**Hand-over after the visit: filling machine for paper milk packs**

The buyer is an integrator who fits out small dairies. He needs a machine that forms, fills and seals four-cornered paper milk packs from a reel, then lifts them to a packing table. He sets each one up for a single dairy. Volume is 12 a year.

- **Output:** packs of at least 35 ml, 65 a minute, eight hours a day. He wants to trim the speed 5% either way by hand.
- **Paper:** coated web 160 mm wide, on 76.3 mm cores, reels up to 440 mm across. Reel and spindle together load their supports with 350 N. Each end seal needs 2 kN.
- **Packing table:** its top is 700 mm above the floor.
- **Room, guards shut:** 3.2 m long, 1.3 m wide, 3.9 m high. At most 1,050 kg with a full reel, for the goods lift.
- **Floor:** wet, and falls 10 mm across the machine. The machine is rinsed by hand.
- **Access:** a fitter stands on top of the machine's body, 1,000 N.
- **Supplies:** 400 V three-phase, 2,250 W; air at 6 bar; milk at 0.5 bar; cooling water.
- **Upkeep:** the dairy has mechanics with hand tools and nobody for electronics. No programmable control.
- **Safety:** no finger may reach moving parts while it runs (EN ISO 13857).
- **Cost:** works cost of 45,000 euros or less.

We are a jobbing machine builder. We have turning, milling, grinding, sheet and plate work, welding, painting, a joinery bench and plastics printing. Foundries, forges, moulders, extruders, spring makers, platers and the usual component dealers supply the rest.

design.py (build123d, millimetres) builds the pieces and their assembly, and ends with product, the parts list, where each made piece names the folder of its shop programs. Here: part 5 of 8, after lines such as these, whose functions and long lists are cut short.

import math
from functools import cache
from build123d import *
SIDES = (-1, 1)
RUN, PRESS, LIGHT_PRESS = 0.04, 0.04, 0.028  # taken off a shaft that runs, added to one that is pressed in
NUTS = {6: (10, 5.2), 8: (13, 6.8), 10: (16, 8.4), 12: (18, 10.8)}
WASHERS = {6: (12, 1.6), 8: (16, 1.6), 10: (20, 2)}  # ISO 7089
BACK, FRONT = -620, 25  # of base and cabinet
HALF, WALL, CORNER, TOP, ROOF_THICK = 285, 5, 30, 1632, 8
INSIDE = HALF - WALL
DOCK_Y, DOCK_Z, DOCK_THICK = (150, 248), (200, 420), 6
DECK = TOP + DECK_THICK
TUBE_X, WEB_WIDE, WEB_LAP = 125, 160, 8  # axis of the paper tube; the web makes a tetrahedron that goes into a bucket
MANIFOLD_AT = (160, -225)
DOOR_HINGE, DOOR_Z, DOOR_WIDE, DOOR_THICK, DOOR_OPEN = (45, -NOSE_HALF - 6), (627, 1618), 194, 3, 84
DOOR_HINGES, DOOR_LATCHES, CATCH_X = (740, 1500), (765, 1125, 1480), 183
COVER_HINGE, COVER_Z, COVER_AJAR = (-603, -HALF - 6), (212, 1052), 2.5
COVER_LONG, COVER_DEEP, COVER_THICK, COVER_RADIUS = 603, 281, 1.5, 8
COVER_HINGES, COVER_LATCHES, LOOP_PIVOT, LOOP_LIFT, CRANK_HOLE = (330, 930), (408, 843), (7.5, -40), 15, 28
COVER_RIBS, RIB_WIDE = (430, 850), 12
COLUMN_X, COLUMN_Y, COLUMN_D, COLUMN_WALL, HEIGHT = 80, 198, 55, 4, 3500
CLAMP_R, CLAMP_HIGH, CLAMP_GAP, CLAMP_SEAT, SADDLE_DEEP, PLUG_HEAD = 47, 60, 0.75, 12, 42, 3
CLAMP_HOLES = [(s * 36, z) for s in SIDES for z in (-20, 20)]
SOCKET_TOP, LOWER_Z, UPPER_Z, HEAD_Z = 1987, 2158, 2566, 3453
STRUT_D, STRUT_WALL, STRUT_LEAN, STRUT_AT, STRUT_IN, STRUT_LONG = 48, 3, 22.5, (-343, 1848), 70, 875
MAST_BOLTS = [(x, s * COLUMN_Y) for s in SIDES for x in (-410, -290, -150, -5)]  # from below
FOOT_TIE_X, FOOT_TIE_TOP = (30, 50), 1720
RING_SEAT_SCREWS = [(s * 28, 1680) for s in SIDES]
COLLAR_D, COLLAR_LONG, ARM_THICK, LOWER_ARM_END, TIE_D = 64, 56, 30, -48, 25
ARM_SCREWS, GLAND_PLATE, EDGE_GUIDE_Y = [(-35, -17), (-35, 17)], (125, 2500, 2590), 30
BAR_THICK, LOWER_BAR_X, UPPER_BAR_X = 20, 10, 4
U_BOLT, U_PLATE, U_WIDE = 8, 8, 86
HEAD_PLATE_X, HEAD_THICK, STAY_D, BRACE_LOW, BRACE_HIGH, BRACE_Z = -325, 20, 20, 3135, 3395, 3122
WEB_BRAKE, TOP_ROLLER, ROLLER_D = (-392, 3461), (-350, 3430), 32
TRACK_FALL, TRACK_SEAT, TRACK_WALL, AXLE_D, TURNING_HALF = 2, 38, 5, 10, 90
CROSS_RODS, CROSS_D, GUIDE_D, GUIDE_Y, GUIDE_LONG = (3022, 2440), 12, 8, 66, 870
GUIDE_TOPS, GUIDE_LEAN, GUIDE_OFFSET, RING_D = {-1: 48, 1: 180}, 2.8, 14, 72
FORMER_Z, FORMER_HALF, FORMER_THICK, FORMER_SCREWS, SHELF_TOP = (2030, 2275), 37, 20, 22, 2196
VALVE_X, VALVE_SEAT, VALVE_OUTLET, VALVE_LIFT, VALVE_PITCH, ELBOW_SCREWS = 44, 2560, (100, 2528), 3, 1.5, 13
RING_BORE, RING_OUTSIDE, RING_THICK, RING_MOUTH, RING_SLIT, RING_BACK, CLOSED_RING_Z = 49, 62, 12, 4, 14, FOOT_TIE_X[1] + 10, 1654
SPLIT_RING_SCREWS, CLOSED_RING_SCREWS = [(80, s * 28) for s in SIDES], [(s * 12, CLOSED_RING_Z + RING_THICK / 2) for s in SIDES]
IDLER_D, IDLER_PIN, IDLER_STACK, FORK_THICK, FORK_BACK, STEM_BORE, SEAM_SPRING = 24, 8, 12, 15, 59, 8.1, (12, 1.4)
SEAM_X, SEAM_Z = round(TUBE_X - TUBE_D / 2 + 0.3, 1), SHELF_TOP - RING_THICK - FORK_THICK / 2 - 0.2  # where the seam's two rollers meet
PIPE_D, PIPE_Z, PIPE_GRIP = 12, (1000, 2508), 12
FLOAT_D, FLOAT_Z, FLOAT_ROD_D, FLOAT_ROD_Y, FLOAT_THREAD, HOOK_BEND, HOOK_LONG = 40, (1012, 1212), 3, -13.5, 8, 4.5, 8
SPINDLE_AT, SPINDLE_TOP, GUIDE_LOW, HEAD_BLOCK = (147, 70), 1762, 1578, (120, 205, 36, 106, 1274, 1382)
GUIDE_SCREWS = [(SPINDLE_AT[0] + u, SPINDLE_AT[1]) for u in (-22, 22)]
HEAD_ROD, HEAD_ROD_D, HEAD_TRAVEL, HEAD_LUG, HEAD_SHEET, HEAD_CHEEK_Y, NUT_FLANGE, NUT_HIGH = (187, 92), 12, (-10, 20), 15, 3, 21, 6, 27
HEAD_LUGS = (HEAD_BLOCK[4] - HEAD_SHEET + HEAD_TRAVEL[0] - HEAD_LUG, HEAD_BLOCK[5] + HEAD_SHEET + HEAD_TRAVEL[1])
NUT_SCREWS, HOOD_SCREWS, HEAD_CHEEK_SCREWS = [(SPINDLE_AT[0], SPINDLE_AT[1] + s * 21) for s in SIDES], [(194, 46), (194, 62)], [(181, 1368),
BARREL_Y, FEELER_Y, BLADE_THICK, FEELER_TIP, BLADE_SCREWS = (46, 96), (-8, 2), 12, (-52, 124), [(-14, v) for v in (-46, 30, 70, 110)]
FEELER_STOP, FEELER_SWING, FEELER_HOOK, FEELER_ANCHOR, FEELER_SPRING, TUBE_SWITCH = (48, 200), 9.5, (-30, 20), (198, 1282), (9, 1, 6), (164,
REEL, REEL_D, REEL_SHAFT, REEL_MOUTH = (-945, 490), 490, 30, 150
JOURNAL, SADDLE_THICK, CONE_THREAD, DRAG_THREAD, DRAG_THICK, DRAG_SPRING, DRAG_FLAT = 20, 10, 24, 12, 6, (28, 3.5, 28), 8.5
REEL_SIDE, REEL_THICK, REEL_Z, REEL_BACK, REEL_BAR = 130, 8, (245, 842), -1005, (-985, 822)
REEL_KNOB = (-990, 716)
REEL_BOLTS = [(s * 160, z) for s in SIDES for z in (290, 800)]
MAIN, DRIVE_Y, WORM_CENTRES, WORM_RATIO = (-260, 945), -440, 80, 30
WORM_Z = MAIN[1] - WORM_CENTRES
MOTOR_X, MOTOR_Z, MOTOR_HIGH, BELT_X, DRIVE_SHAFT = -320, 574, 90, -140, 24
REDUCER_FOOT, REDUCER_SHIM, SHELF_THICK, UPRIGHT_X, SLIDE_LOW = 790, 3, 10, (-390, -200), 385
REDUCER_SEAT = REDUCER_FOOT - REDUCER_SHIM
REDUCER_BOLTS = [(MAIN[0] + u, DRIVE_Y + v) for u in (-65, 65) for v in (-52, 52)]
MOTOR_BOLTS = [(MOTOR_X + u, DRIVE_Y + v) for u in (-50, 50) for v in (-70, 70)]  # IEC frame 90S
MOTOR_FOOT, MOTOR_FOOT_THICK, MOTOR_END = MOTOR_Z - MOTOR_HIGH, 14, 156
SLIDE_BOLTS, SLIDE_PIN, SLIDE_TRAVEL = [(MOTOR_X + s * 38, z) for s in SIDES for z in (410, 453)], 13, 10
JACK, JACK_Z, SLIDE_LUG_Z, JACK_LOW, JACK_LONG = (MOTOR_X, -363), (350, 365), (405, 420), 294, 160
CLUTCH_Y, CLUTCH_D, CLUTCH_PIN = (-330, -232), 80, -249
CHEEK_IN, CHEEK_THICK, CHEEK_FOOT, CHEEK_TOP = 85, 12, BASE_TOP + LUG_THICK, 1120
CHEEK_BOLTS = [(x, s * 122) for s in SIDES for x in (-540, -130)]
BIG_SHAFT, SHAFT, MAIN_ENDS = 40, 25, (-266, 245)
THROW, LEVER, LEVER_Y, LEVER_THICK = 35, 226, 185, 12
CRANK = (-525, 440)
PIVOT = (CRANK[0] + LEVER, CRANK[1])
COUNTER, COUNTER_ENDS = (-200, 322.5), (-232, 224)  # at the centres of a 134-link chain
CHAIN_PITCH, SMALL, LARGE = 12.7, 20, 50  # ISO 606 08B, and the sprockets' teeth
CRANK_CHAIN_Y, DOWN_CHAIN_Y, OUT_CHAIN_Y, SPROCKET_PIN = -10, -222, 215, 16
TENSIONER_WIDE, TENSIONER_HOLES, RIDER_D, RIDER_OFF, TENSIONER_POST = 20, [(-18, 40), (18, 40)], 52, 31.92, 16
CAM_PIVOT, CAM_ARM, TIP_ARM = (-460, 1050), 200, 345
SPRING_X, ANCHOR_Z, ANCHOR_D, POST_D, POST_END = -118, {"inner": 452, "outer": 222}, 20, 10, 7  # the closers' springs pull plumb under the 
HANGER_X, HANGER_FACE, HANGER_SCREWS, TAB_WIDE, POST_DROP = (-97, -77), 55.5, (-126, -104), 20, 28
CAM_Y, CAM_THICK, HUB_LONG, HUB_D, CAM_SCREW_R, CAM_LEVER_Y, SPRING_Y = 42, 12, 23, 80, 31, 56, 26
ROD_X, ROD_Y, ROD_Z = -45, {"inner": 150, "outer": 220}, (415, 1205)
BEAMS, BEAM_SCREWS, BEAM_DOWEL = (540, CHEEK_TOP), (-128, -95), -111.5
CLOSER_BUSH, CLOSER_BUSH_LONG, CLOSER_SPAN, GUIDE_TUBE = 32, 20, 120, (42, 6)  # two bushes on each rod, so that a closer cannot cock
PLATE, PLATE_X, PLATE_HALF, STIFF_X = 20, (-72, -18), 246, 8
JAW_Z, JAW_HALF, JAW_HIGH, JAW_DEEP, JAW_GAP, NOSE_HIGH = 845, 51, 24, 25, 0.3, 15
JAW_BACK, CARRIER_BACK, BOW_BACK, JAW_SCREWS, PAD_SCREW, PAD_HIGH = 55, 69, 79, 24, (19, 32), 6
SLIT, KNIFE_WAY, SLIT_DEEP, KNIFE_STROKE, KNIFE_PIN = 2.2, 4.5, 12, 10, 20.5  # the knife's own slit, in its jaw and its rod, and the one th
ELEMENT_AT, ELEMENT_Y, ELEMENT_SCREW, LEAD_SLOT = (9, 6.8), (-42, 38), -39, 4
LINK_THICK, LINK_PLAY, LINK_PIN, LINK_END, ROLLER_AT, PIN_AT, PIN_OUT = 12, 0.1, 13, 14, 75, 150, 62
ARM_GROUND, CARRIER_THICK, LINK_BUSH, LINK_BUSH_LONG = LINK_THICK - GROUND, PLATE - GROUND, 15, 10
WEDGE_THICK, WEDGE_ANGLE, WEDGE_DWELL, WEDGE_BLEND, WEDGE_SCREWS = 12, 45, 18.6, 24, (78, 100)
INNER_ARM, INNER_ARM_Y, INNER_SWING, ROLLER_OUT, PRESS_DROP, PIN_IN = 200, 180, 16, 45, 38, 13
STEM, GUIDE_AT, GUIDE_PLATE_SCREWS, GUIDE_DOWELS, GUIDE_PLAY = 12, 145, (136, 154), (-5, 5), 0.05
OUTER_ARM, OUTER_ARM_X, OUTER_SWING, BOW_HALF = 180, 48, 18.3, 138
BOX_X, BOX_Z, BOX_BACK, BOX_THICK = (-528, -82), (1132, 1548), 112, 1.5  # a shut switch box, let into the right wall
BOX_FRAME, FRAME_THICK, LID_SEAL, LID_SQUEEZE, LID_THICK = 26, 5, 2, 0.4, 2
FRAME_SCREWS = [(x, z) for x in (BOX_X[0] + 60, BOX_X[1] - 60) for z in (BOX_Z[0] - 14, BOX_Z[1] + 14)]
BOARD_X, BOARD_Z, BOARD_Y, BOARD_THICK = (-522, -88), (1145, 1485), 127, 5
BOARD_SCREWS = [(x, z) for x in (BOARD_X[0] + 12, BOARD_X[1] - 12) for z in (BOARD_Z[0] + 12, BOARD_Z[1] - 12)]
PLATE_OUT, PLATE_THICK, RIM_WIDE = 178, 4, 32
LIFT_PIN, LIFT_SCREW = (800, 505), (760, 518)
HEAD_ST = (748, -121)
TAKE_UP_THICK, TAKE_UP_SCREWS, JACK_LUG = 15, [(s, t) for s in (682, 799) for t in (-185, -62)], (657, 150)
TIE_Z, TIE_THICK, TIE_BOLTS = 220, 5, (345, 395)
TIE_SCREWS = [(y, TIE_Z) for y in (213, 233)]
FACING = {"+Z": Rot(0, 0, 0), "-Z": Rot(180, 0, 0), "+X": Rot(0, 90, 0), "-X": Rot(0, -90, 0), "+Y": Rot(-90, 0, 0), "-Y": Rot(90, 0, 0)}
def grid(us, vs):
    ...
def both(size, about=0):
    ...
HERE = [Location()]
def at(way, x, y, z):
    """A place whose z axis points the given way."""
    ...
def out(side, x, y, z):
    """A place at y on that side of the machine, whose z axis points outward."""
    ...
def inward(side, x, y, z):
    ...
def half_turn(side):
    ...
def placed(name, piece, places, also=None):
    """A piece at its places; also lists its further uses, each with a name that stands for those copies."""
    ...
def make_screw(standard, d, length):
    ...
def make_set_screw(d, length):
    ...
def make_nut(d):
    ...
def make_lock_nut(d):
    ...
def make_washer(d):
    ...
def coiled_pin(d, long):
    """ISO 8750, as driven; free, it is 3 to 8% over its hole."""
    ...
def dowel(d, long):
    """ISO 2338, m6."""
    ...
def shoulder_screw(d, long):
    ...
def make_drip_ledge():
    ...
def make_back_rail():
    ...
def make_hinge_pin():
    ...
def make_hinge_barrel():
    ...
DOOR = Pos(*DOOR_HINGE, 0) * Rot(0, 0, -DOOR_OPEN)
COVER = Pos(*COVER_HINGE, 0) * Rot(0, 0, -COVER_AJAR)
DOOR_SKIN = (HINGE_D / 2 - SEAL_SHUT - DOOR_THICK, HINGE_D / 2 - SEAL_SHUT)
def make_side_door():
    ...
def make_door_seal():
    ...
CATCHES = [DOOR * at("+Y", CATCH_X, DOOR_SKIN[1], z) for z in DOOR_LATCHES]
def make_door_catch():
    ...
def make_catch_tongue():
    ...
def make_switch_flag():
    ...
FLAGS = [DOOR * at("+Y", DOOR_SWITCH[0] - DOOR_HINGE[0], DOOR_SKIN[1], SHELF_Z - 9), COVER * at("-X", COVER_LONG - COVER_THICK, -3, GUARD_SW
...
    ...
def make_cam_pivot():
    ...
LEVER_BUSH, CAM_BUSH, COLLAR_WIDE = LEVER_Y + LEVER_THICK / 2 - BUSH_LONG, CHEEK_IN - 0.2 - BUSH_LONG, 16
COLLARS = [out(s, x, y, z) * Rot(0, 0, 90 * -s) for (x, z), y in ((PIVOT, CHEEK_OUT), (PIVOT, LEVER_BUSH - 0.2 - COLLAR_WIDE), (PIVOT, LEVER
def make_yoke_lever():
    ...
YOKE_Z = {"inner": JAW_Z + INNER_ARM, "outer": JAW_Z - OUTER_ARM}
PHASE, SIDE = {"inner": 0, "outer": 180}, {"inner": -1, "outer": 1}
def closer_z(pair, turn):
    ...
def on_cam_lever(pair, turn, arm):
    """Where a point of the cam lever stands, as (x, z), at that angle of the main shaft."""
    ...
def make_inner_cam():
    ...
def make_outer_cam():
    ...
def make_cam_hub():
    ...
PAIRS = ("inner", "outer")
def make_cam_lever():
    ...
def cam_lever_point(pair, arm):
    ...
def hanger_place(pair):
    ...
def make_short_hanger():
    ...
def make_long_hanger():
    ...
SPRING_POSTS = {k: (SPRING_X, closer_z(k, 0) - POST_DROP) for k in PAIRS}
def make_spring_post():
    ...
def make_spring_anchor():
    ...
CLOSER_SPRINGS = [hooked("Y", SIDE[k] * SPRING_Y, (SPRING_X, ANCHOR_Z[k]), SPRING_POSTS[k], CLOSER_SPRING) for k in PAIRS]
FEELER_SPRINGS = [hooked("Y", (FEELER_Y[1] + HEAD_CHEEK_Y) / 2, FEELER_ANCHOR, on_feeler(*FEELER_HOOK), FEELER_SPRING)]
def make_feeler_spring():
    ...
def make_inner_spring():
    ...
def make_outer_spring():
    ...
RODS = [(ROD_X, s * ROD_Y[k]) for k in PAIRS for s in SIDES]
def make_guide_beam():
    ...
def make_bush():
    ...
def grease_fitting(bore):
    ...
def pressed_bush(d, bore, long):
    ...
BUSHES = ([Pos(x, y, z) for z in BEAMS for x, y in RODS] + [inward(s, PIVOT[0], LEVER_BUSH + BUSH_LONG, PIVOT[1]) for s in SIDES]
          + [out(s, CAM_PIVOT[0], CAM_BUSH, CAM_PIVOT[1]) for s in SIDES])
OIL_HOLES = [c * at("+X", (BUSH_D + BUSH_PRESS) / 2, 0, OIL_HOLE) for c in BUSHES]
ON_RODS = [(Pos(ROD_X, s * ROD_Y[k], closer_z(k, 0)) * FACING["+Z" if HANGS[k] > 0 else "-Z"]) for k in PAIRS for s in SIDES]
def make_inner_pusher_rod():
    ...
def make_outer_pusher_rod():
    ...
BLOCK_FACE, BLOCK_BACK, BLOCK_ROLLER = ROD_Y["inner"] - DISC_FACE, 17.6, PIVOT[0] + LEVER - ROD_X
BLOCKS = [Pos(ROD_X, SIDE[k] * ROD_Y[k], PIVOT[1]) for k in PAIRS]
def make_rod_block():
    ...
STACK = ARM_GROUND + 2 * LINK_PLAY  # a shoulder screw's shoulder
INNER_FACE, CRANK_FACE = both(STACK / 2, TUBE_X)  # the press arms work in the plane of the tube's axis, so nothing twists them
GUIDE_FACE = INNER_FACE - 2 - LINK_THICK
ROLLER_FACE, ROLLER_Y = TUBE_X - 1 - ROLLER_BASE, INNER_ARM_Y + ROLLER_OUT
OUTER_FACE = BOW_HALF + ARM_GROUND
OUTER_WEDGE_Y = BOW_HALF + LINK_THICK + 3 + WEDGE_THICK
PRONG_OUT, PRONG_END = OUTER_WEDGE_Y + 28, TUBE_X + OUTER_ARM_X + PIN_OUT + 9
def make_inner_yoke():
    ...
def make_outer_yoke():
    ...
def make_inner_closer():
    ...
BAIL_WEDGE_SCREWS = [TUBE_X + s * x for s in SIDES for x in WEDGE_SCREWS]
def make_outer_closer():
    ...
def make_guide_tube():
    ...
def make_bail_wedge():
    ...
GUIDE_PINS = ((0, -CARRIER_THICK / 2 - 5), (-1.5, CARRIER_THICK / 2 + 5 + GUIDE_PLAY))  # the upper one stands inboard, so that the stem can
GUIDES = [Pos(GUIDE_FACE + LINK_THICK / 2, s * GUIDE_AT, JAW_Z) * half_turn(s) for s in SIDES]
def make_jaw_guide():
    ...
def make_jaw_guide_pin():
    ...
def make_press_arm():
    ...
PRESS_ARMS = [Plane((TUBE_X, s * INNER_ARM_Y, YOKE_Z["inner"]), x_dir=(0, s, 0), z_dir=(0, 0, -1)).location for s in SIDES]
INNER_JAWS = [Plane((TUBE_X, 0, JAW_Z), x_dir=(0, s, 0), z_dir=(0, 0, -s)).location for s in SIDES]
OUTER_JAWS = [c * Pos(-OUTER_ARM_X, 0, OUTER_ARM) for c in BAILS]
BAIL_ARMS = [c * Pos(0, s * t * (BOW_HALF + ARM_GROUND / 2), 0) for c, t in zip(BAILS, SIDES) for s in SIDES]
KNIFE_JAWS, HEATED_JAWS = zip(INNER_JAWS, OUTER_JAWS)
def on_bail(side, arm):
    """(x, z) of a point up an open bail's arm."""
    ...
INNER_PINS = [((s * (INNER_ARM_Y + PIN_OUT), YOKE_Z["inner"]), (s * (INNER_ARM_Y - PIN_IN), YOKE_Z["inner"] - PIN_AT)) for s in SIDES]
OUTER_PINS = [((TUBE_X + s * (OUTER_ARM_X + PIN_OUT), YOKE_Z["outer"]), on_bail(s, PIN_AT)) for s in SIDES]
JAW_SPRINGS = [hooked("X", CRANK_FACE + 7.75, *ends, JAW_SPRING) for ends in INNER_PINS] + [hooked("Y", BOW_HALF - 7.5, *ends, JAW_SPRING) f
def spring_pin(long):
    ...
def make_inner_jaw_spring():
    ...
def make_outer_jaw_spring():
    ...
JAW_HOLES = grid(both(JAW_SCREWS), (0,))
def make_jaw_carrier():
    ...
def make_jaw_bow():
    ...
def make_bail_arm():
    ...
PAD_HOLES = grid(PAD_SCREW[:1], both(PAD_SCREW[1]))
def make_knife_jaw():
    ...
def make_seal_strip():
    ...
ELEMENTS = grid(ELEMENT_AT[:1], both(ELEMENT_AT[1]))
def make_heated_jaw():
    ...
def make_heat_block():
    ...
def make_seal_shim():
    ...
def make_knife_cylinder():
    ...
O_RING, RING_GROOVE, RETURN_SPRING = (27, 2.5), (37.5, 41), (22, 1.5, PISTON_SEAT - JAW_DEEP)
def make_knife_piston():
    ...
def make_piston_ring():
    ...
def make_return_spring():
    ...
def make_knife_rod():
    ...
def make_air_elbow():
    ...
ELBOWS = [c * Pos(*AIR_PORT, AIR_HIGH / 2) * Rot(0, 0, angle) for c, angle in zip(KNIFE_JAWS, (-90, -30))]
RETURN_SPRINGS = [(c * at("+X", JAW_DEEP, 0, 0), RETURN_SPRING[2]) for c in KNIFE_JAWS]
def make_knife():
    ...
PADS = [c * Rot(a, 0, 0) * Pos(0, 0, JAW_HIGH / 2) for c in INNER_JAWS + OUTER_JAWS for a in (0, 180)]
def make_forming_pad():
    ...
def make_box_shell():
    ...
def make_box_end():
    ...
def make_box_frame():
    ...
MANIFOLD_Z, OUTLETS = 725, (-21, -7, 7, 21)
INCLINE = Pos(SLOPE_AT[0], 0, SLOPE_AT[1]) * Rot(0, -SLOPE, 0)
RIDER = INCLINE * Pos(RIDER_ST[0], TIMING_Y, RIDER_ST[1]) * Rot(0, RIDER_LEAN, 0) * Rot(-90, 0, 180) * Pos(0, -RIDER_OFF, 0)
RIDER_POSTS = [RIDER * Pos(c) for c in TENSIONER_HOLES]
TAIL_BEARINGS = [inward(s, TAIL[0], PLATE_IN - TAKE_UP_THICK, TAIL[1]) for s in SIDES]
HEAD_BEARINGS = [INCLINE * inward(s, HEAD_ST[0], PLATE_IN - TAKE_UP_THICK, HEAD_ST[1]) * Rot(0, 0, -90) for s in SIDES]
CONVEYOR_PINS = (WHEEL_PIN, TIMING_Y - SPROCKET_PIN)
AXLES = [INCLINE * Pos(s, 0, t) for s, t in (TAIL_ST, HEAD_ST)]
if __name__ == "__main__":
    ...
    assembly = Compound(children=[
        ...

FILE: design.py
        *placed("Drip ledge", make_drip_ledge(), HERE),  # Drip ledge
        *placed("Back rail", make_back_rail(), HERE),  # Back rail
        # Doors
        *placed("Hinge pin", make_hinge_pin(), [Pos(*DOOR_HINGE, z) for z in DOOR_HINGES] + [Pos(*COVER_HINGE, z) for z in COVER_HINGES]),  # Hinge pin
        *placed("Hinge barrel", make_hinge_barrel(), [DOOR * Pos(0, 0, z) for z in DOOR_HINGES] + [COVER * Pos(0, 0, z) for z in COVER_HINGES]),  # Hinge barrel
        *placed("Side door", make_side_door(), [DOOR]),  # Side door
        *placed("Door seal", make_door_seal(), [DOOR * Pos(0, DOOR_SKIN[1], 0)]),  # Door seal
        *placed("Door catch", make_door_catch(), CATCHES),  # Door catch
        *placed("Catch tongue", make_catch_tongue(), CATCHES),  # Catch tongue
        *placed("Switch flag", make_switch_flag(), FLAGS),  # Switch flag
        *placed("Drive cover", make_drive_cover(), [COVER]),  # Drive cover
        *placed("Cover end", make_cover_end(), [COVER * Pos(0, 0, z) for z in (COVER_Z[0], COVER_Z[1] - COVER_THICK)]),  # Cover end
        *placed("Cover rib", make_cover_rib(), [COVER * Pos(0, 0, z) for z in COVER_RIBS]),  # Cover rib
        *placed("Cover latch", make_cover_latch(), LATCHES),  # Cover latch
        *placed("Latch loop", make_latch_loop(), [c * Pos(LOOP_PIVOT) * Rot(0, 0, -LOOP_LIFT) for c in LATCHES]),  # Latch loop
        *placed("Latch keeper", make_latch_keeper(), [Pos(COVER_HINGE[0] + COVER_LONG, -HALF, z) for z in COVER_LATCHES]),  # Latch keeper
        *placed("Crank plug", snap_bush(CRANK_HOLE, COVER_THICK, True), [COVER * at("+X", COVER_LONG, DRIVE_Y - COVER_HINGE[1], WORM_Z)]),  # Crank plug
        # Mast
        *placed("Mast foot", make_mast_foot(), [on_column(s, DECK) for s in SIDES]),  # Mast foot
        *placed("Mast bolt", make_screw("ISO4017", 12, 35), [at("-Z", x, y, TOP - ROOF_THICK) for x, y in MAST_BOLTS]),  # Mast bolt
        *placed("Strut screw", make_set_screw(8, 12), [Pos(0, s * COLUMN_Y, 0) * STRUT * out(t, 0, STRUT_D / 2 + 12, -35) for s in SIDES for t in SIDES]),  # Strut screw
        *placed("Foot tie", make_foot_tie(), HERE),  # Foot tie
        *placed("Ring seat", make_ring_seat(), [Pos(FOOT_TIE_X[1], 0, 0)]),  # Ring seat
        *placed("Ring seat screw", make_screw("ISO10642", 6, 25), [at("+X", FOOT_TIE_X[1] + 10, y, z) for y, z in RING_SEAT_SCREWS], {"Closed ring screw": [at("-X", FOOT_TIE_X[1], y, z) for y, z in CLOSED_RING_SCREWS], "Head cheek screw": [at("-Y", x, HEAD_CHEEK_Y, z) for x, z in HEAD_CHEEK_SCREWS]}),  # Ring seat screw
        *placed("Column", make_column(), [on_column(s, DECK) for s in SIDES]),  # Column
        *placed("Column plug", make_column_plug(), [on_column(s, HEIGHT - PLUG_HEAD) for s in SIDES]),  # Column plug
        *placed("Strut", make_strut(), [on_strut(s, STRUT_AT[1]) for s in SIDES]),  # Strut
        *placed("Clamp cap", make_clamp_cap(), CLAMPS),  # Clamp cap
        *placed("Clamp screw", make_screw("ISO4762", 8, 25), [c * at("+X", CLAMP_SEAT, y, z) for c in CLAMPS for y, z in CLAMP_HOLES]),  # Clamp screw
        *placed("Clamp saddle", make_clamp_saddle(), CLAMPS[4:]),  # Clamp saddle
        *placed("Strut collar", make_strut_collar(), [on_strut(s, LOWER_Z) * half_turn(s) for s in SIDES]),  # Strut collar
        *placed("Top collar", make_top_collar(), [on_strut(s, UPPER_Z) * half_turn(s) for s in SIDES]),  # Top collar
        *placed("Collar screw", make_screw("ISO4017", 8, 10), [on_strut(s, z) * out(s, 0, STRUT_D / 2 + 10, v) for z in (LOWER_Z, UPPER_Z) for s in SIDES for v in both(14)]),  # Collar screw
        *placed("Lower arm", make_lower_arm(), [Pos(0, s * COLUMN_Y, LOWER_Z) for s in SIDES]),  # Lower arm
        *placed("Strut tie", make_strut_tie(), [Pos(0, s * COLUMN_Y, LOWER_Z) for s in SIDES]),  # Strut tie
        *placed("Upper arm", make_upper_arm(), [Pos(0, s * COLUMN_Y, UPPER_Z) for s in SIDES]),  # Upper arm
        *placed("Lower crossbar", make_lower_crossbar(), [Pos(LOWER_BAR_X, 0, LOWER_Z)]),  # Lower crossbar
        *placed("Upper crossbar", make_upper_crossbar(), [Pos(UPPER_BAR_X, 0, UPPER_Z)]),  # Upper crossbar
        *placed("Gland plate", make_gland_plate(), [Pos(UPPER_BAR_X + BAR_THICK, 0, 0)]),  # Gland plate
        *placed("Top tread", make_top_tread(), [TREAD_AT]),  # Top tread
        *placed("Tread gusset", make_tread_gusset(), [TREAD_AT]),  # Tread gusset
        *placed("Step plate", make_step_plate(), STEP_AT),  # Step plate
        *placed("Step tread", make_step_tread(), [c * STEP_TOP for c in STEP_AT]),  # Step tread
        *placed("Step gusset", make_step_gusset(), [c * STEP_TOP for c in STEP_AT]),  # Step gusset
        *placed("Step U-bolt", u_bolt(STRUT_D), STEP_AT),  # Step U-bolt
        *placed("Step nut", make_nut(8), [c * at("-X", -STRUT_D / 2 - U_PLATE, y, 0) for c in STEP_AT for y in u_legs(STRUT_D)], {"Take-up nut": [INCLINE * at("-X", JACK_LUG[0], y, HEAD_ST[1]) for y in both(JACK_LUG[1])]}),  # Step nut
        *placed("Head plate", make_head_plate(), [Pos(0, s * COLUMN_Y, 0) for s in SIDES]),  # Head plate
        *placed("Head stay", make_head_stay(), [Pos(0, s * COLUMN_Y, HEAD_Z - 3) for s in SIDES]),  # Head stay
        *placed("Head brace", make_head_brace(), [Pos(HEAD_PLATE_X, s * COLUMN_Y, BRACE_HIGH) * Rot(0, BRACE_FALL, 0) for s in SIDES]),  # Head brace
        *placed("Brace plate", make_brace_plate(), [on_column(s, BRACE_Z) for s in SIDES]),  # Brace plate
        *placed("Column U-bolt", u_bolt(COLUMN_D), [on_column(s, BRACE_Z) for s in SIDES]),  # Column U-bolt
        *placed("Brace nut", make_nut(8), [on_column(s, BRACE_Z) * at("-X", -COLUMN_D / 2 - U_PLATE, y, 0) for s in SIDES for y in u_legs(COLUMN_D)], {"Lifting nut": [out(-1, LIFT_SCREW[0], PLATE_OUT, LIFT_SCREW[1])]}),  # Brace nut
        *placed("Roller track", make_roller_track(), [c * half_turn(-s) for c, s in zip(TRACKS, SIDES)]),  # Roller track
        *placed("Track stop", make_track_stop(), [c * Pos(x, 0, 0) for c in AXLE_SEATS for x in both(AXLE_D + 1)]),  # Track stop
        *placed("Web brake", make_web_brake(), [Pos(WEB_BRAKE[0], 0, WEB_BRAKE[1])]),  # Web brake
        *placed("Brake handle", make_brake_handle(), [Pos(WEB_BRAKE[0], -HEAD_INSIDE - 49.7, WEB_BRAKE[1])]),  # Brake handle
        *placed("Friction ring", make_friction_ring(), [out(s, WEB_BRAKE[0], COLUMN_Y + HEAD_THICK / 2, WEB_BRAKE[1]) for s in SIDES]),  # Friction ring
        *placed("Brake collar", set_collar(12, 22, 10), BRAKE_COLLARS, {"Edge guide": EDGE_GUIDES, "Feeler collar": [FEELER_COLLAR]}),  # Brake collar
        *placed("Brake collar screw", make_set_screw(6, 6), [c * collar_screw(12, 10, 6) for c in BRAKE_COLLARS], {"Feeler collar screw": [FEELER_COLLAR * collar_screw(12, 10, 6)], "Head rod screw": [Pos(*HEAD_ROD, z) * collar_screw(HEAD_ROD_D, HEAD_LUG, 6) for z in HEAD_LUGS[1:]], "Big insert screw": insert_screws(BIG_BEARINGS, 40), "Counter insert screw": insert_screws(COUNTER_BEARINGS, 25), "Conveyor insert screw": insert_screws(TAIL_BEARINGS + HEAD_BEARINGS, 25)}),  # Brake collar screw
        *placed("Roller axle", make_roller_axle(), [Pos(TOP_ROLLER[0], 0, TOP_ROLLER[1])]),  # Roller axle
        *placed("Axle screw", make_set_screw(6, 12), [at("-Z", TOP_ROLLER[0], s * COLUMN_Y, TOP_ROLLER[1] - 17) for s in SIDES]),  # Axle screw
        *placed("Top roller", make_top_roller(), [Pos(TOP_ROLLER[0], 0, TOP_ROLLER[1])]),  # Top roller
        *placed("Turning axle", make_turning_axle(), [TURNING]),  # Turning axle
        *placed("Turning roller", make_turning_roller(), [TURNING]),  # Turning roller
        *placed("Roller flange", make_roller_flange(), [TURNING * out(s, 0, WEB_WIDE / 2 + 1, 0) for s in SIDES]),  # Roller flange
        *placed("Roller inner ring", ring(15.1, 10, 8), ROLLER_BEARINGS),  # Roller inner ring
        *placed("Roller outer ring", ring(26, 15.3, 8), ROLLER_BEARINGS),  # Roller outer ring
        *placed("Column ring", make_column_ring(), [on_column(s, z) for z in CROSS_RODS for s in SIDES]),  # Column ring

        *placed("Ring screw", make_screw("ISO4762", 6, 10), [on_column(s, z) * at("+X", COLUMN_D / 2 + 10, 0, 0) for z in CROSS_RODS for s in SIDES], {"Guide screw": [on_cross_rod(s, k) * at("+X", GUIDE_REACH[k] + GUIDE_D / 2 + 10, 0, 0) for k in (0, 1) for s in SIDES], "Edge guide screw": [c * at("+X", CROSS_D / 2 + 10, 0, 5) for c in EDGE_GUIDES]}),  # Ring screw
        *placed("Cross rod", make_cross_rod(), [Pos(COLUMN_X, 0, z) for z in CROSS_RODS]),  # Cross rod
        *placed("Short rod clamp", make_short_rod_clamp(), [on_cross_rod(s, 0) for s in SIDES]),  # Short rod clamp
        *placed("Long rod clamp", make_long_rod_clamp(), [on_cross_rod(s, 1) for s in SIDES]),  # Long rod clamp
        *placed("Rod clamp screw", make_screw("ISO4762", 6, 12), [on_cross_rod(s, k) * Pos(0, 0, CROSS_D / 2 + 12) for k in (0, 1) for s in SIDES], {"Guard top screw": [at("-Z", x, 72, HEAD_BLOCK[4] - 3) for x in (HEAD_BLOCK[1] - 20, HEAD_BLOCK[1] - 60)], "Apparatus plate screw": [at("+Y", x, BOARD_Y, z) for x, z in BOARD_SCREWS], "Tie screw": [at("+X", FRONT + DOCK_THICK + TIE_THICK, y, z) for y, z in TIE_SCREWS], "Arm screw": [out(s, x, COLUMN_Y + ARM_THICK / 2, LOWER_Z + z) for s in SIDES for x, z in ARM_SCREWS]}),  # Rod clamp screw
        *placed("Guide rod", make_guide_rod(), [on_cross_rod(s, 0) * Pos(GUIDE_OFFSET, 0, GUIDE_TOPS[s]) for s in SIDES]),  # Guide rod
        *placed("Seam heater bar", make_seam_heater_bar(), [Pos(FORMER_X, 0, 0)]),  # Seam heater bar
        *placed("Heater bar screw", make_screw("ISO10642", 8, 35), [at("+X", FORMER_X + FORMER_THICK, y, LOWER_Z) for y in both(FORMER_SCREWS)]),  # Heater bar screw
        *placed("Seam nozzle", make_seam_nozzle(), HERE),  # Seam nozzle
        *placed("Seam element", make_seam_element(), [HEATER_AT]),  # Seam element
        *placed("Ring shelf", make_ring_shelf(), [Pos(0, 0, SHELF_TOP)]),  # Ring shelf
        *placed("Ball knob", make_ball_knob(), [at("+Y", FORMER_X + 10, FORMER_HALF, SHELF_TOP + 14), out(-1, REEL_KNOB[0], REEL_SIDE + REEL_THICK, REEL_KNOB[1])]),  # Ball knob
        *placed("Valve shelf", make_valve_shelf(), [Pos(0, 0, VALVE_SEAT)]),  # Valve shelf
        *placed("Product valve", make_product_valve(), [Pos(VALVE_X, 0, VALVE_SEAT)]),  # Product valve
        *placed("Valve screw", make_screw("ISO4762", 6, 16), [Pos(VALVE_X, y, VALVE_SEAT) for y in both(32)], {"Gland plate screw": [at("+X", UPPER_BAR_X + BAR_THICK + 6, y, z) for y, z in GLAND_SCREWS], "Saddle screw": [c * Pos(u, v, SADDLE_THICK) for c in SADDLES for u, v in SADDLE_SCREWS]}),  # Valve screw
        *placed("Valve wheel", make_valve_wheel(), [Pos(VALVE_X, 0, VALVE_SEAT)]),  # Valve wheel
        *placed("Float valve", make_float_valve(), [PLUG_AT]),  # Float valve
        *placed("Float plug", make_float_plug(), [PLUG_AT]),  # Float plug
        *placed("Float lever", make_float_lever(), [PLUG_AT]),  # Float lever
        *placed("Air cock", make_air_cock(), [COCK_AT]),  # Air cock
        *placed("Cock lever", make_cock_lever(), [COCK_AT]),  # Cock lever
        # Forming, seaming and filling
        *placed("Split ring", make_split_ring(), [Pos(0, 0, SHELF_TOP)]),  # Split ring
        *placed("Closed ring", make_closed_ring(), [Pos(0, 0, CLOSED_RING_Z)]),  # Closed ring
        *placed("Seam fork", make_seam_fork(), [Pos(0, 0, SEAM_Z)]),  # Seam fork
        *placed("Seam stem", shoulder_screw(IDLER_PIN, STEM_LONG), [at("-X", FORK_BACK, 0, SEAM_Z)]),  # Seam stem
        *placed("Seam spring", make_seam_spring(), [SEAM_SPRINGS[0][0]]),  # Seam spring
        *placed("Roller screw", shoulder_screw(IDLER_PIN, IDLER_STACK), [FEELER_ROLLER, SEAM_ROLLER]),  # Roller screw
        *placed("Mandrel", make_mandrel(), [Pos(TUBE_X, 0, 0)]),  # Mandrel
        *placed("Counter roller", make_counter_roller(), [at("+Y", TUBE_X + COUNTER_AT, 0, SEAM_Z)]),  # Counter roller
        *placed("Counter roller pin", dowel(4, 28), [at("+Y", TUBE_X + COUNTER_AT, -14, SEAM_Z)]),  # Counter roller pin
        *placed("Filling pipe", make_filling_pipe(), [Pos(TUBE_X, 0, 0)]),  # Filling pipe
        *placed("Pipe elbow", make_pipe_elbow(), [Pos(TUBE_X, 0, VALVE_OUTLET[1])]),  # Pipe elbow
        *placed("Float", make_float(), [Pos(TUBE_X, 0, 0)]),  # Float
        *placed("Float rod", make_float_rod(), [Pos(TUBE_X, FLOAT_ROD_Y, FLOAT_ROD_LOW)]),  # Float rod
        *placed("Float stop", set_collar(PIPE_D, 22, 10), FLOAT_STOPS),  # Float stop
        *placed("Pipe screw", make_set_screw(6, 6), [c * at("+X", PIPE_D / 2 + 6, 0, 5) for c in FLOAT_STOPS] + [at("+X", TUBE_X + PIPE_D / 2 + 6, 0, MANDREL_SCREW)], {"Axle set screw": [c * at(way, x, 0, AXLE_D / 2) for c in AXLE_SEATS for way, x in zip(("-X", "+X"), both(AXLE_D / 2 + 6))]}),  # Pipe screw
        # Roller head in the recess
        *placed("Spindle guide", make_spindle_guide(), [Pos(*SPINDLE_AT, 0)]),  # Spindle guide
        *placed("Spindle guide screw", make_screw("ISO4762", 6, 60), [at("-Z", x, y, GUIDE_LOW) for x, y in GUIDE_SCREWS]),  # Spindle guide screw
        *placed("Head spindle", studding(12, 400), [Pos(*SPINDLE_AT, SPINDLE_TOP)]),  # Head spindle
        *placed("Spindle pillar", make_spindle_pillar(), [Pos(*SPINDLE_AT, DECK)]),  # Spindle pillar
        *placed("Spindle wheel", make_spindle_wheel(), [Pos(*SPINDLE_AT, DECK + 82)]),  # Spindle wheel
        *placed("Spindle nut", make_nut(12), [at("-Z", *SPINDLE_AT, GUIDE_LOW - 0.1 - k * NUTS[12][1]) for k in (0, 1)] + [Pos(*SPINDLE_AT, DECK + 96 + k * NUTS[12][1]) for k in (0, 1)], {"Handwheel nut": [Pos(*JACK, JACK_LOW + 22)], "Jack nut": [at(way, *JACK, z) * Pos(0, 0, k * NUTS[12][1]) for way, z in (("-Z", JACK_Z[0] - 0.1), ("+Z", JACK_Z[1])) for k in (0, 1)]}),  # Spindle nut
        *placed("Roller head", make_roller_head(), HERE),  # Roller head
        *placed("Head lug", make_head_lug(), [Pos(*HEAD_ROD, z) for z in HEAD_LUGS]),  # Head lug
        *placed("Head rod", make_head_rod(), [Pos(*HEAD_ROD, 0)]),  # Head rod
        *placed("Head hood", make_head_hood(), HERE),  # Head hood
        *placed("Head nut", make_head_nut(), [Pos(*SPINDLE_AT, HOOD_TOP)]),  # Head nut
        *placed("Head cheek", make_head_cheek(), HERE),  # Head cheek
        *placed("Feeler bracket", make_feeler_bracket(), HERE),  # Feeler bracket
        *placed("Feeler barrel", make_feeler_barrel(), [FEELER]),  # Feeler barrel
        *placed("Feeler axle", make_feeler_axle(), [FEELER]),  # Feeler axle
        *placed("Feeler roller", make_feeler_roller(), [FEELER_ROLLER], {"Seam roller": [SEAM_ROLLER]}),  # Feeler roller
        *placed("Feeler arm", make_feeler_arm(), [FEELER_ARM]),  # Feeler arm
        *placed("Feeler blade", make_feeler_blade(), [FEELER_ARM]),  # Feeler blade
        *placed("Feeler spring", make_feeler_spring(), [FEELER_SPRINGS[0][0]]),  # Feeler spring
        *placed("Head guard", make_head_guard(), [GUARD_AT]),  # Head guard
        *placed("Guard top", make_guard_top(), HERE),  # Guard top
        # Reel stand
        *placed("Reel cheek", make_reel_cheek(), [Pos(0, y, 0) for y in both(REEL_SIDE + REEL_THICK / 2)]),  # Reel cheek
        *placed("Reel bracket", make_reel_bracket(), [Pos(BACK - REEL_THICK / 2, s * REEL_BOLTS[-1][0], 0) * half_turn(s) for s in SIDES]),  # Reel bracket
        *placed("Reel saddle", make_reel_saddle(), SADDLES),  # Reel saddle
        *placed("Reel bolt", make_screw("ISO4017", 10, 25), [at("-X", BACK - REEL_THICK, y, z) for y, z in REEL_BOLTS]),  # Reel bolt
        *placed("Web bar", make_web_bar(), [Pos(REEL_BAR[0], 0, REEL_BAR[1])]),  # Web bar
        *placed("Web bar screw", make_screw("ISO4762", 10, 25), [out(s, REEL_BAR[0], REEL_SIDE + REEL_THICK, REEL_BAR[1]) for s in SIDES]),  # Web bar screw
        *placed("Reel spindle", make_reel_spindle(), [Pos(REEL[0], 0, REEL[1])]),  # Reel spindle
        *placed("Reel hub", make_reel_hub(), REEL_HUBS[:1]),  # Reel hub
        *placed("Reel cone", make_reel_cone(), REEL_HUBS[1:]),  # Reel cone
        *placed("Reel hub screw", make_set_screw(8, 12), [REEL_HUBS[0] * at("+X", REEL_SHAFT / 2 + 12, 0, 20)], {"Variator screw": [at("-Y", BELT_X - 39, DRIVE_Y - DRIVE_SHAFT / 2 - 12, MOTOR_Z)], "Clutch screw": [Pos(MAIN[0], CLUTCH_Y[0] + 15, MAIN[1] + 29.5)]}),  # Reel hub screw
        *placed("Reel disc", make_reel_disc(), REEL_HUBS),  # Reel disc
        *placed("Reel disc screw", make_screw("ISO10642", 4, 12), [c * at("-Z", x, y, 0) for c in REEL_HUBS for x, y in REEL_SCREWS], {"Pad screw": [c * Pos(x, y, PAD_HIGH) for c in PADS for x, y in PAD_HOLES], "Box frame screw": [at("+Y", x, HALF + FRAME_THICK, z) for x, z in FRAME_SCREWS]}),  # Reel disc screw
        *placed("Drag washer", make_drag_washer(), [DRAG]),  # Drag washer
        *placed("Drag spring", make_drag_spring(), [DRAG * Pos(0, 0, DRAG_THICK)]),  # Drag spring
        *placed("Drag nut", make_drag_nut(), [DRAG * Pos(0, 0, DRAG_THICK + DRAG_SPRING[2])]),  # Drag nut
        # Motor, belt and reducer
        *placed("Upright", make_upright(), [Pos(0, -INSIDE, 0)]),  # Upright
        *placed("Reducer shelf", make_reducer_shelf(), [Pos(0, 0, REDUCER_SEAT)]),  # Reducer shelf
        *placed("Reducer shim", make_reducer_shim(), [Pos(x, y, REDUCER_SEAT) * half_turn(x - MAIN[0]) for x, y in REDUCER_BOLTS]),  # Reducer shim
        *placed("Shelf gusset", make_shelf_gusset(), [Pos(MAIN[0] + u, -INSIDE, REDUCER_SEAT - SHELF_THICK) for u in (-90, 40)] + [Pos(x, -INSIDE - SHELF_THICK, MOTOR_FOOT - SHELF_THICK) for x in both(64, MOTOR_X)]),  # Shelf gusset
        *placed("Motor slide", make_motor_slide(), [Pos(0, -INSIDE, 0)]),  # Motor slide
        *placed("Motor shelf", make_motor_shelf(), [Pos(0, 0, MOTOR_FOOT)]),  # Motor shelf
        *placed("Slide bolt", shoulder_screw(SLIDE_PIN, SHELF_THICK), [at("-Y", x, -INSIDE, z) for x, z in SLIDE_BOLTS]),  # Slide bolt
        *placed("Jack lug", make_jack_lug(), HERE),  # Jack lug
        *placed("Slide lug", make_slide_lug(), HERE),  # Slide lug
        *placed("Jack screw", studding(12, JACK_LONG), [Pos(*JACK, JACK_LOW + JACK_LONG)]),  # Jack screw
        *placed("Handwheel", make_handwheel(), [Pos(*JACK, JACK_LOW)]),  # Handwheel
        *placed("Motor stator", make_motor_stator(), [Pos(MOTOR_X, DRIVE_Y, MOTOR_Z)]),  # Motor stator
        *placed("Motor nut", make_lock_nut(8), [Pos(x, y, MOTOR_FOOT + MOTOR_FOOT_THICK) for x, y in MOTOR_BOLTS]),  # Motor nut
        *placed("Motor bolt", make_screw("ISO4017", 8, 35), [at("-Z", x, y, MOTOR_FOOT - SHELF_THICK) for x, y in MOTOR_BOLTS]),  # Motor bolt
        *placed("Motor rotor", make_motor_rotor(), [Pos(MOTOR_X, DRIVE_Y, MOTOR_Z)]),  # Motor rotor
        *placed("Variator pulley", make_variator_pulley(), [Pos(BELT_X, DRIVE_Y, MOTOR_Z)]),  # Variator pulley
        *placed("Reducer case", make_reducer_case(), [Pos(MAIN[0], DRIVE_Y, MAIN[1])]),  # Reducer case
        *placed("Reducer washer", make_washer(10), [at("-Z", x, y, REDUCER_SEAT - SHELF_THICK) for x, y in REDUCER_BOLTS]),  # Reducer washer
        *placed("Reducer bolt", make_screw("ISO4017", 10, 30), [at("-Z", x, y, REDUCER_SEAT - SHELF_THICK - WASHERS[10][1]) for x, y in REDUCER_BOLTS], {"Counter housing bolt": housing_bolts(COUNTER_BEARINGS, 25), "Conveyor housing bolt": housing_bolts(TAIL_BEARINGS + HEAD_BEARINGS, 25)}),  # Reducer bolt
        *placed("Reducer worm", make_reducer_worm(), [Pos(MAIN[0], DRIVE_Y, WORM_Z)]),  # Reducer worm
        *placed("Reducer output", make_reducer_output(), [Pos(MAIN[0], DRIVE_Y, MAIN[1])]),  # Reducer output
        *placed("Reducer pulley", make_reducer_pulley(), [Pos(BELT_X, DRIVE_Y, WORM_Z)]),  # Reducer pulley
        *placed("Pulley screw", make_set_screw(8, 16), [at("-Y", BELT_X + 30, DRIVE_Y - DRIVE_SHAFT / 2 - 16, WORM_Z)]),  # Pulley screw
        *placed("Belt", make_belt(), [between("X", BELT_X, (DRIVE_Y, MOTOR_Z), (DRIVE_Y, WORM_Z))]),  # Belt
        *placed("Slip clutch", make_slip_clutch(), [Pos(MAIN[0], 0, MAIN[1])]),  # Slip clutch
        *placed("Clutch pin", coiled_pin(10, 80), [cross_pin(MAIN, CLUTCH_PIN, 80)], {"Cam hub pin": [cross_pin(MAIN, y, 80) for y in both(HUB_PIN)]}),  # Clutch pin
        # Gear frame
        *placed("Frame cheek", make_frame_cheek(), [Pos(0, y, 0) for y in both(CHEEK_IN + CHEEK_THICK / 2)]),  # Frame cheek
        *placed("Cheek foot", make_cheek_foot(), [Pos((CHEEK_BOLTS[0][0] + CHEEK_BOLTS[1][0]) / 2, s * CHEEK_BOLTS[-1][1], 0) * half_turn(s) for s in SIDES]),  # Cheek foot
        *placed("Big housing", flange_housing(40), BIG_BEARINGS),  # Big housing
        *placed("Big insert", bearing_insert(40), BIG_BEARINGS),  # Big insert
        *placed("Big housing bolt", make_screw("ISO4017", 12, 30), housing_bolts(BIG_BEARINGS, 40)),  # Big housing bolt
        *placed("Counter housing", flange_housing(25), COUNTER_BEARINGS, {"Conveyor housing": TAIL_BEARINGS + HEAD_BEARINGS}),  # Counter housing
        *placed("Counter insert", bearing_insert(25), COUNTER_BEARINGS, {"Conveyor insert": TAIL_BEARINGS + HEAD_BEARINGS}),  # Counter insert
        *placed("Main shaft", make_main_shaft(), [Pos(MAIN[0], 0, MAIN[1])]),  # Main shaft
        *placed("Crankshaft", make_crankshaft(), [Pos(CRANK[0], 0, CRANK[1])]),  # Crankshaft
        *placed("Countershaft", make_countershaft(), [Pos(COUNTER[0], 0, COUNTER[1])]),  # Countershaft
        *placed("Main sprocket", sprocket(SMALL, BIG_SHAFT, 62, 10, 3), [at("+Y", MAIN[0], DOWN_CHAIN_Y, MAIN[1]), at("+Y", MAIN[0], CRANK_CHAIN_Y, MAIN[1]), at("+Y", CRANK[0], CRANK_CHAIN_Y, CRANK[1])]),  # Main sprocket
        *placed("Main sprocket pin", coiled_pin(10, 60), [cross_pin(axis, y + SPROCKET_PIN, 60) for axis, y in ((MAIN, DOWN_CHAIN_Y), (MAIN, CRANK_CHAIN_Y), (CRANK, CRANK_CHAIN_Y))]),  # Main sprocket pin
        *placed("Counter sprocket", sprocket(LARGE, SHAFT, 50, 6), [at("+Y", COUNTER[0], DOWN_CHAIN_Y, COUNTER[1])]),  # Counter sprocket
        *placed("Output sprocket", sprocket(SMALL, SHAFT, 50, 6), [at("-Y", COUNTER[0], OUT_CHAIN_Y, COUNTER[1])]),  # Output sprocket
        *placed("Counter pin", coiled_pin(6, 50), [cross_pin(COUNTER, y, 50) for y in (DOWN_CHAIN_Y + SPROCKET_PIN, OUT_CHAIN_Y - SPROCKET_PIN)], {"Conveyor pin": [c * Pos(0, y, -25) for c in AXLES for y in CONVEYOR_PINS]}),  # Counter pin
        *placed("Crank chain", roller_chain(CRANK, MAIN, SMALL, SMALL), [between("Y", CRANK_CHAIN_Y, CRANK, MAIN)]),  # Crank chain
        *placed("Down chain", roller_chain(MAIN, COUNTER, SMALL, LARGE), [between("Y", DOWN_CHAIN_Y, MAIN, COUNTER)]),  # Down chain
        *placed("Chain tensioner", make_chain_tensioner(), [*TENSIONERS, RIDER]),  # Chain tensioner
        *placed("Tensioner screw", make_screw("ISO4762", 6, 30), [c * at("-Z", x, y, -TENSIONER_WIDE / 2) for c in (*TENSIONERS, RIDER) for x, y in TENSIONER_HOLES]),  # Tensioner screw
        *placed("Short post", make_short_post(), [TENSIONERS[0] * Pos(c) for c in TENSIONER_HOLES] + RIDER_POSTS),  # Short post
        *placed("Long post", make_long_post(), [TENSIONERS[1] * Pos(c) for c in TENSIONER_HOLES]),  # Long post
        *placed("Crank disc", make_crank_disc(), DISCS),  # Crank disc
        *placed("Crank disc pin", coiled_pin(10, 55), [cross_pin(CRANK, y, 55) for y in both(DISC_PIN)]),  # Crank disc pin
        *placed("Lever pivot", make_lever_pivot(), [Pos(PIVOT[0], 0, PIVOT[1])]),  # Lever pivot
        *placed("Cam pivot", make_cam_pivot(), [Pos(CAM_PIVOT[0], 0, CAM_PIVOT[1])]),  # Cam pivot
        *placed("Pivot collar", set_collar(SHAFT, 40, COLLAR_WIDE), COLLARS),  # Pivot collar
        *placed("Pivot collar screw", make_set_screw(6, 8), [c * collar_screw(SHAFT, COLLAR_WIDE) for c in COLLARS], {"Timer shaft screw": [Pos(MAIN[0], MAIN_ENDS[1] - 14, MAIN[1] + (BIG_SHAFT - RUN) / 2 + 8)]}),  # Pivot collar screw
        *placed("Yoke lever", make_yoke_lever(), [between("Y", y, PIVOT, (0, PIVOT[1])) for y in both(LEVER_Y)]),  # Yoke lever
        *placed("Inner cam", make_inner_cam(), [Pos(MAIN[0], -CAM_Y - CAM_THICK, MAIN[1])]),  # Inner cam
        *placed("Outer cam", make_outer_cam(), [Pos(MAIN[0], CAM_Y, MAIN[1])]),  # Outer cam
        *placed("Cam hub", make_cam_hub(), [out(s, MAIN[0], CAM_Y, MAIN[1]) for s in SIDES]),  # Cam hub
        *placed("Cam screw", make_screw("ISO10642", 8, 30), [out(s, x, CAM_Y + CAM_THICK, MAIN[1]) for s in SIDES for x in both(CAM_SCREW_R, MAIN[0])]),  # Cam screw
        *placed("Cam lever", make_cam_lever(), [between("Y", SIDE[k] * (CAM_LEVER_Y + LEVER_THICK / 2), CAM_PIVOT, on_cam_lever(k, 0, TIP_ARM)) for k in PAIRS]),  # Cam lever
        *placed("Cam roller", cam_follower(), [cam_lever_point(k, CAM_ARM) for k in PAIRS], {"Rod roller": [c * at("-Y", BLOCK_ROLLER, BLOCK_FACE, 0) for c in BLOCKS], "Crank pin": [c * Pos(-THROW, 0, 0) for c in DISCS]}),  # Cam roller
        *placed("Tip roller", cam_follower(), [cam_lever_point(k, TIP_ARM) for k in PAIRS]),  # Tip roller
        *placed("Short hanger", make_short_hanger(), hanger_place("inner")),  # Short hanger
        *placed("Long hanger", make_long_hanger(), hanger_place("outer")),  # Long hanger
        *placed("Hanger screw", make_screw("ISO4762", 8, 30), [out(SIDE[k], x, HANGER_FACE + TAB_WIDE, closer_z(k, 0)) for k in PAIRS for x in HANGER_SCREWS]),  # Hanger screw

        *placed("Spring post", make_spring_post(), [out(SIDE[k], x, 0, z) for k, (x, z) in SPRING_POSTS.items()]),  # Spring post
        *placed("Spring anchor", make_spring_anchor(), [out(SIDE[k], SPRING_X, 0, z) for k, z in ANCHOR_Z.items()]),  # Spring anchor
        *placed("Inner spring", make_inner_spring(), [CLOSER_SPRINGS[0][0]]),  # Inner spring
        *placed("Outer spring", make_outer_spring(), [CLOSER_SPRINGS[1][0]]),  # Outer spring
        *placed("Guide beam", make_guide_beam(), [Pos(0, 0, z) for z in BEAMS]),  # Guide beam
        *placed("Beam screw", make_screw("ISO4762", 6, 35), [Pos(x, y, z + PLATE) for z in BEAMS for x, y in grid(BEAM_SCREWS, both(CHEEK_IN + CHEEK_THICK / 2))]),  # Beam screw
        *placed("Dowel", dowel(4, 20), [Pos(BEAM_DOWEL, y, z - 9) for z in BEAMS for y in both(CHEEK_IN + CHEEK_THICK / 2)], {"Guide dowel": [at("+X", GUIDE_FACE - 8, y, YOKE_Z["inner"] + z) for y in both(GUIDE_AT) for z in GUIDE_DOWELS]}),  # Dowel
        *placed("Bush", make_bush(), BUSHES),  # Bush
        *placed("Grease union", grease_fitting(2.5), OIL_HOLES[:8]),  # Grease union
        *placed("Grease nipple", grease_fitting(1.5), [*OIL_HOLES[8:], at("-Y", MANIFOLD_AT[0], MANIFOLD_AT[1] - 16, MANIFOLD_Z)]),  # Grease nipple
        # Yokes and jaws
        *placed("Inner pusher rod", make_inner_pusher_rod(), [Pos(x, y, 0) for x, y in RODS[:2]]),  # Inner pusher rod
        *placed("Outer pusher rod", make_outer_pusher_rod(), [Pos(x, y, 0) for x, y in RODS[2:]]),  # Outer pusher rod
        *placed("Rod block", make_rod_block(), BLOCKS),  # Rod block
        *placed("Rod block pin", coiled_pin(8, 35), [c * at("+Y", 0, -17.5, 0) for c in BLOCKS], {"Feeler stop": [at("-Y", STOP_PIN[0], HEAD_CHEEK_Y + 11, STOP_PIN[1])]}),  # Rod block pin
        *placed("Inner yoke", make_inner_yoke(), [Pos(0, 0, YOKE_Z["inner"])]),  # Inner yoke
        *placed("Outer yoke", make_outer_yoke(), [Pos(0, 0, YOKE_Z["outer"])]),  # Outer yoke
        *placed("Yoke pin", coiled_pin(8, 50), [at("-X", ROD_X + 25, s * ROD_Y[k], YOKE_Z[k]) for k in PAIRS for s in SIDES]),  # Yoke pin
        *placed("Inner closer", make_inner_closer(), [Pos(0, 0, closer_z("inner", 0))]),  # Inner closer
        *placed("Outer closer", make_outer_closer(), [Pos(0, 0, closer_z("outer", 0))]),  # Outer closer
        *placed("Guide tube", make_guide_tube(), ON_RODS),  # Guide tube
        *placed("Closer bush", pressed_bush(CLOSER_BUSH, SHAFT + 0.04, CLOSER_BUSH_LONG), [c * Pos(0, 0, z) for c in ON_RODS for z in (0, CLOSER_SPAN)]),  # Closer bush
        *placed("Bail wedge", make_bail_wedge(), [Pos(TUBE_X, y, closer_z("outer", 0)) * half_turn(s) for s in SIDES for y in both(OUTER_WEDGE_Y - WEDGE_THICK / 2)]),  # Bail wedge
        *placed("Bail wedge screw", make_screw("ISO4762", 8, 40), [out(s, x, PRONG_OUT, closer_z("outer", 0)) for s in SIDES for x in BAIL_WEDGE_SCREWS]),  # Bail wedge screw
        *placed("Jaw guide", make_jaw_guide(), GUIDES),  # Jaw guide
        *placed("Jaw guide screw", make_screw("ISO4762", 6, 20), [at("+X", GUIDE_FACE + LINK_THICK, s * y, YOKE_Z["inner"]) for s in SIDES for y in GUIDE_PLATE_SCREWS], {"Split ring screw": [Pos(x, y, SHELF_TOP + RING_THICK) for x, y in SPLIT_RING_SCREWS]}),  # Jaw guide screw
        *placed("Jaw guide pin", make_jaw_guide_pin(), [at("+X", GUIDE_FACE, s * (GUIDE_AT + y), JAW_Z + z) for s in SIDES for y, z in GUIDE_PINS]),  # Jaw guide pin
        *placed("Press arm", make_press_arm(), PRESS_ARMS),  # Press arm
        *placed("Pivot bush", pressed_bush(LINK_BUSH, LINK_PIN + 0.02, LINK_BUSH_LONG), [c * at("+Y", 0, 0, z) for c in PRESS_ARMS for z in (0, INNER_ARM)] + [c * FACING["+Y"] for c in BAIL_ARMS]),  # Pivot bush
        *placed("Arm pivot", shoulder_screw(LINK_PIN, STACK), [at("+X", INNER_FACE, y, YOKE_Z["inner"]) for y in both(INNER_ARM_Y)], {"Carrier pivot": [at("-X", CRANK_FACE, y, JAW_Z) for y in both(INNER_ARM_Y)], "Bail pivot": [inward(s, x, OUTER_FACE + LINK_PLAY, YOKE_Z["outer"]) for x in both(OUTER_ARM_X, TUBE_X) for s in SIDES]}),  # Arm pivot
        *placed("Arm roller", cam_follower(), [at("+X", ROLLER_FACE, y, closer_z("inner", 0)) for y in both(ROLLER_Y)] + [out(s, x, OUTER_FACE, z) for x, z in (on_bail(t, ROLLER_AT) for t in SIDES) for s in SIDES]),  # Arm roller
        *placed("Long spring pin", spring_pin(26), [at("+X", INNER_FACE, *a) for a, _ in INNER_PINS] + [inward(1, x, OUTER_FACE + LINK_PLAY, z) for (x, z), _ in OUTER_PINS]),  # Long spring pin
        *placed("Short spring pin", spring_pin(14), [at("+X", CRANK_FACE - LINK_PLAY, *b) for _, b in INNER_PINS] + [inward(1, x, BOW_HALF, z) for _, (x, z) in OUTER_PINS], {"Feeler spring pin": [at("-Y", FEELER_ANCHOR[0], HEAD_CHEEK_Y, FEELER_ANCHOR[1]), FEELER_ARM * at("+Y", FEELER_HOOK[0], FEELER_Y[1], FEELER_HOOK[1])]}),  # Short spring pin
        *placed("Inner jaw spring", make_inner_jaw_spring(), [place for place, _ in JAW_SPRINGS[:2]]),  # Inner jaw spring
        *placed("Outer jaw spring", make_outer_jaw_spring(), [place for place, _ in JAW_SPRINGS[2:]]),  # Outer jaw spring
        *placed("Jaw carrier", make_jaw_carrier(), INNER_JAWS),  # Jaw carrier
        *placed("Jaw bow", make_jaw_bow(), OUTER_JAWS),  # Jaw bow
        *placed("Bail arm", make_bail_arm(), BAIL_ARMS),  # Bail arm
        *placed("Knife jaw", make_knife_jaw(), KNIFE_JAWS),  # Knife jaw
        *placed("Heated jaw", make_heated_jaw(), HEATED_JAWS),  # Heated jaw
        *placed("Seal strip", make_seal_strip(), [c * Rot(a, 0, 0) for c in KNIFE_JAWS for a in (0, 180)]),  # Seal strip
        *placed("Jaw element", cartridge(6.5, ELEMENT_Y[1] - ELEMENT_Y[0]), [c * at("+Y", x, ELEMENT_Y[1], z) for c in HEATED_JAWS for x, z in ELEMENTS]),  # Jaw element
        *placed("Jaw element screw", make_set_screw(4, 12), [c * at("+X", x + 3.25 + 12, ELEMENT_SCREW, z) for c in HEATED_JAWS for x, z in ELEMENTS]),  # Jaw element screw
        *placed("Heat block", make_heat_block(), HEATED_JAWS),  # Heat block
        *placed("Seal shim", make_seal_shim(), [c * Rot(a, 0, 0) * Pos(JAW_BACK, JAW_SCREWS, 0) for c in INNER_JAWS + OUTER_JAWS for a in (0, 180)]),  # Seal shim
        *placed("Knife cylinder", make_knife_cylinder(), KNIFE_JAWS),  # Knife cylinder
        *placed("Knife piston", make_knife_piston(), KNIFE_JAWS),  # Knife piston
        *placed("Piston ring", make_piston_ring(), [c * at("+X", sum(RING_GROOVE) / 2, 0, 0) for c in KNIFE_JAWS]),  # Piston ring
        *placed("Return spring", make_return_spring(), [place for place, _ in RETURN_SPRINGS]),  # Return spring
        *placed("Knife rod", make_knife_rod(), KNIFE_JAWS),  # Knife rod
        *placed("Air elbow", make_air_elbow(), ELBOWS, {"Shelf elbow": SHELF_ELBOWS, "Ring elbow": RING_ELBOWS, "Heater elbow": [HEATER_ELBOW]}),  # Air elbow
        *placed("Knife", make_knife(), KNIFE_JAWS),  # Knife
        *placed("Knife pin", coiled_pin(3, 6), [c * Pos(KNIFE_PIN, 0, -3) for c in KNIFE_JAWS]),  # Knife pin
        *placed("Carrier screw", make_screw("ISO10642", 5, 50), [c * at("+X", CARRIER_BACK, y, z) for c in INNER_JAWS for y, z in JAW_HOLES]),  # Carrier screw
        *placed("Bow screw", make_screw("ISO10642", 5, 60), [c * at("+X", BOW_BACK, y, z) for c in OUTER_JAWS for y, z in JAW_HOLES]),  # Bow screw
        *placed("Forming pad", make_forming_pad(), PADS),  # Forming pad
        # Electrics and air
        *placed("Box shell", make_box_shell(), HERE),  # Box shell
        *placed("Box end", make_box_end(), [Pos(0, 0, z) for z in (BOX_Z[0], BOX_Z[1] - BOX_THICK)]),  # Box end
        *placed("Box frame", make_box_frame(), HERE),  # Box frame
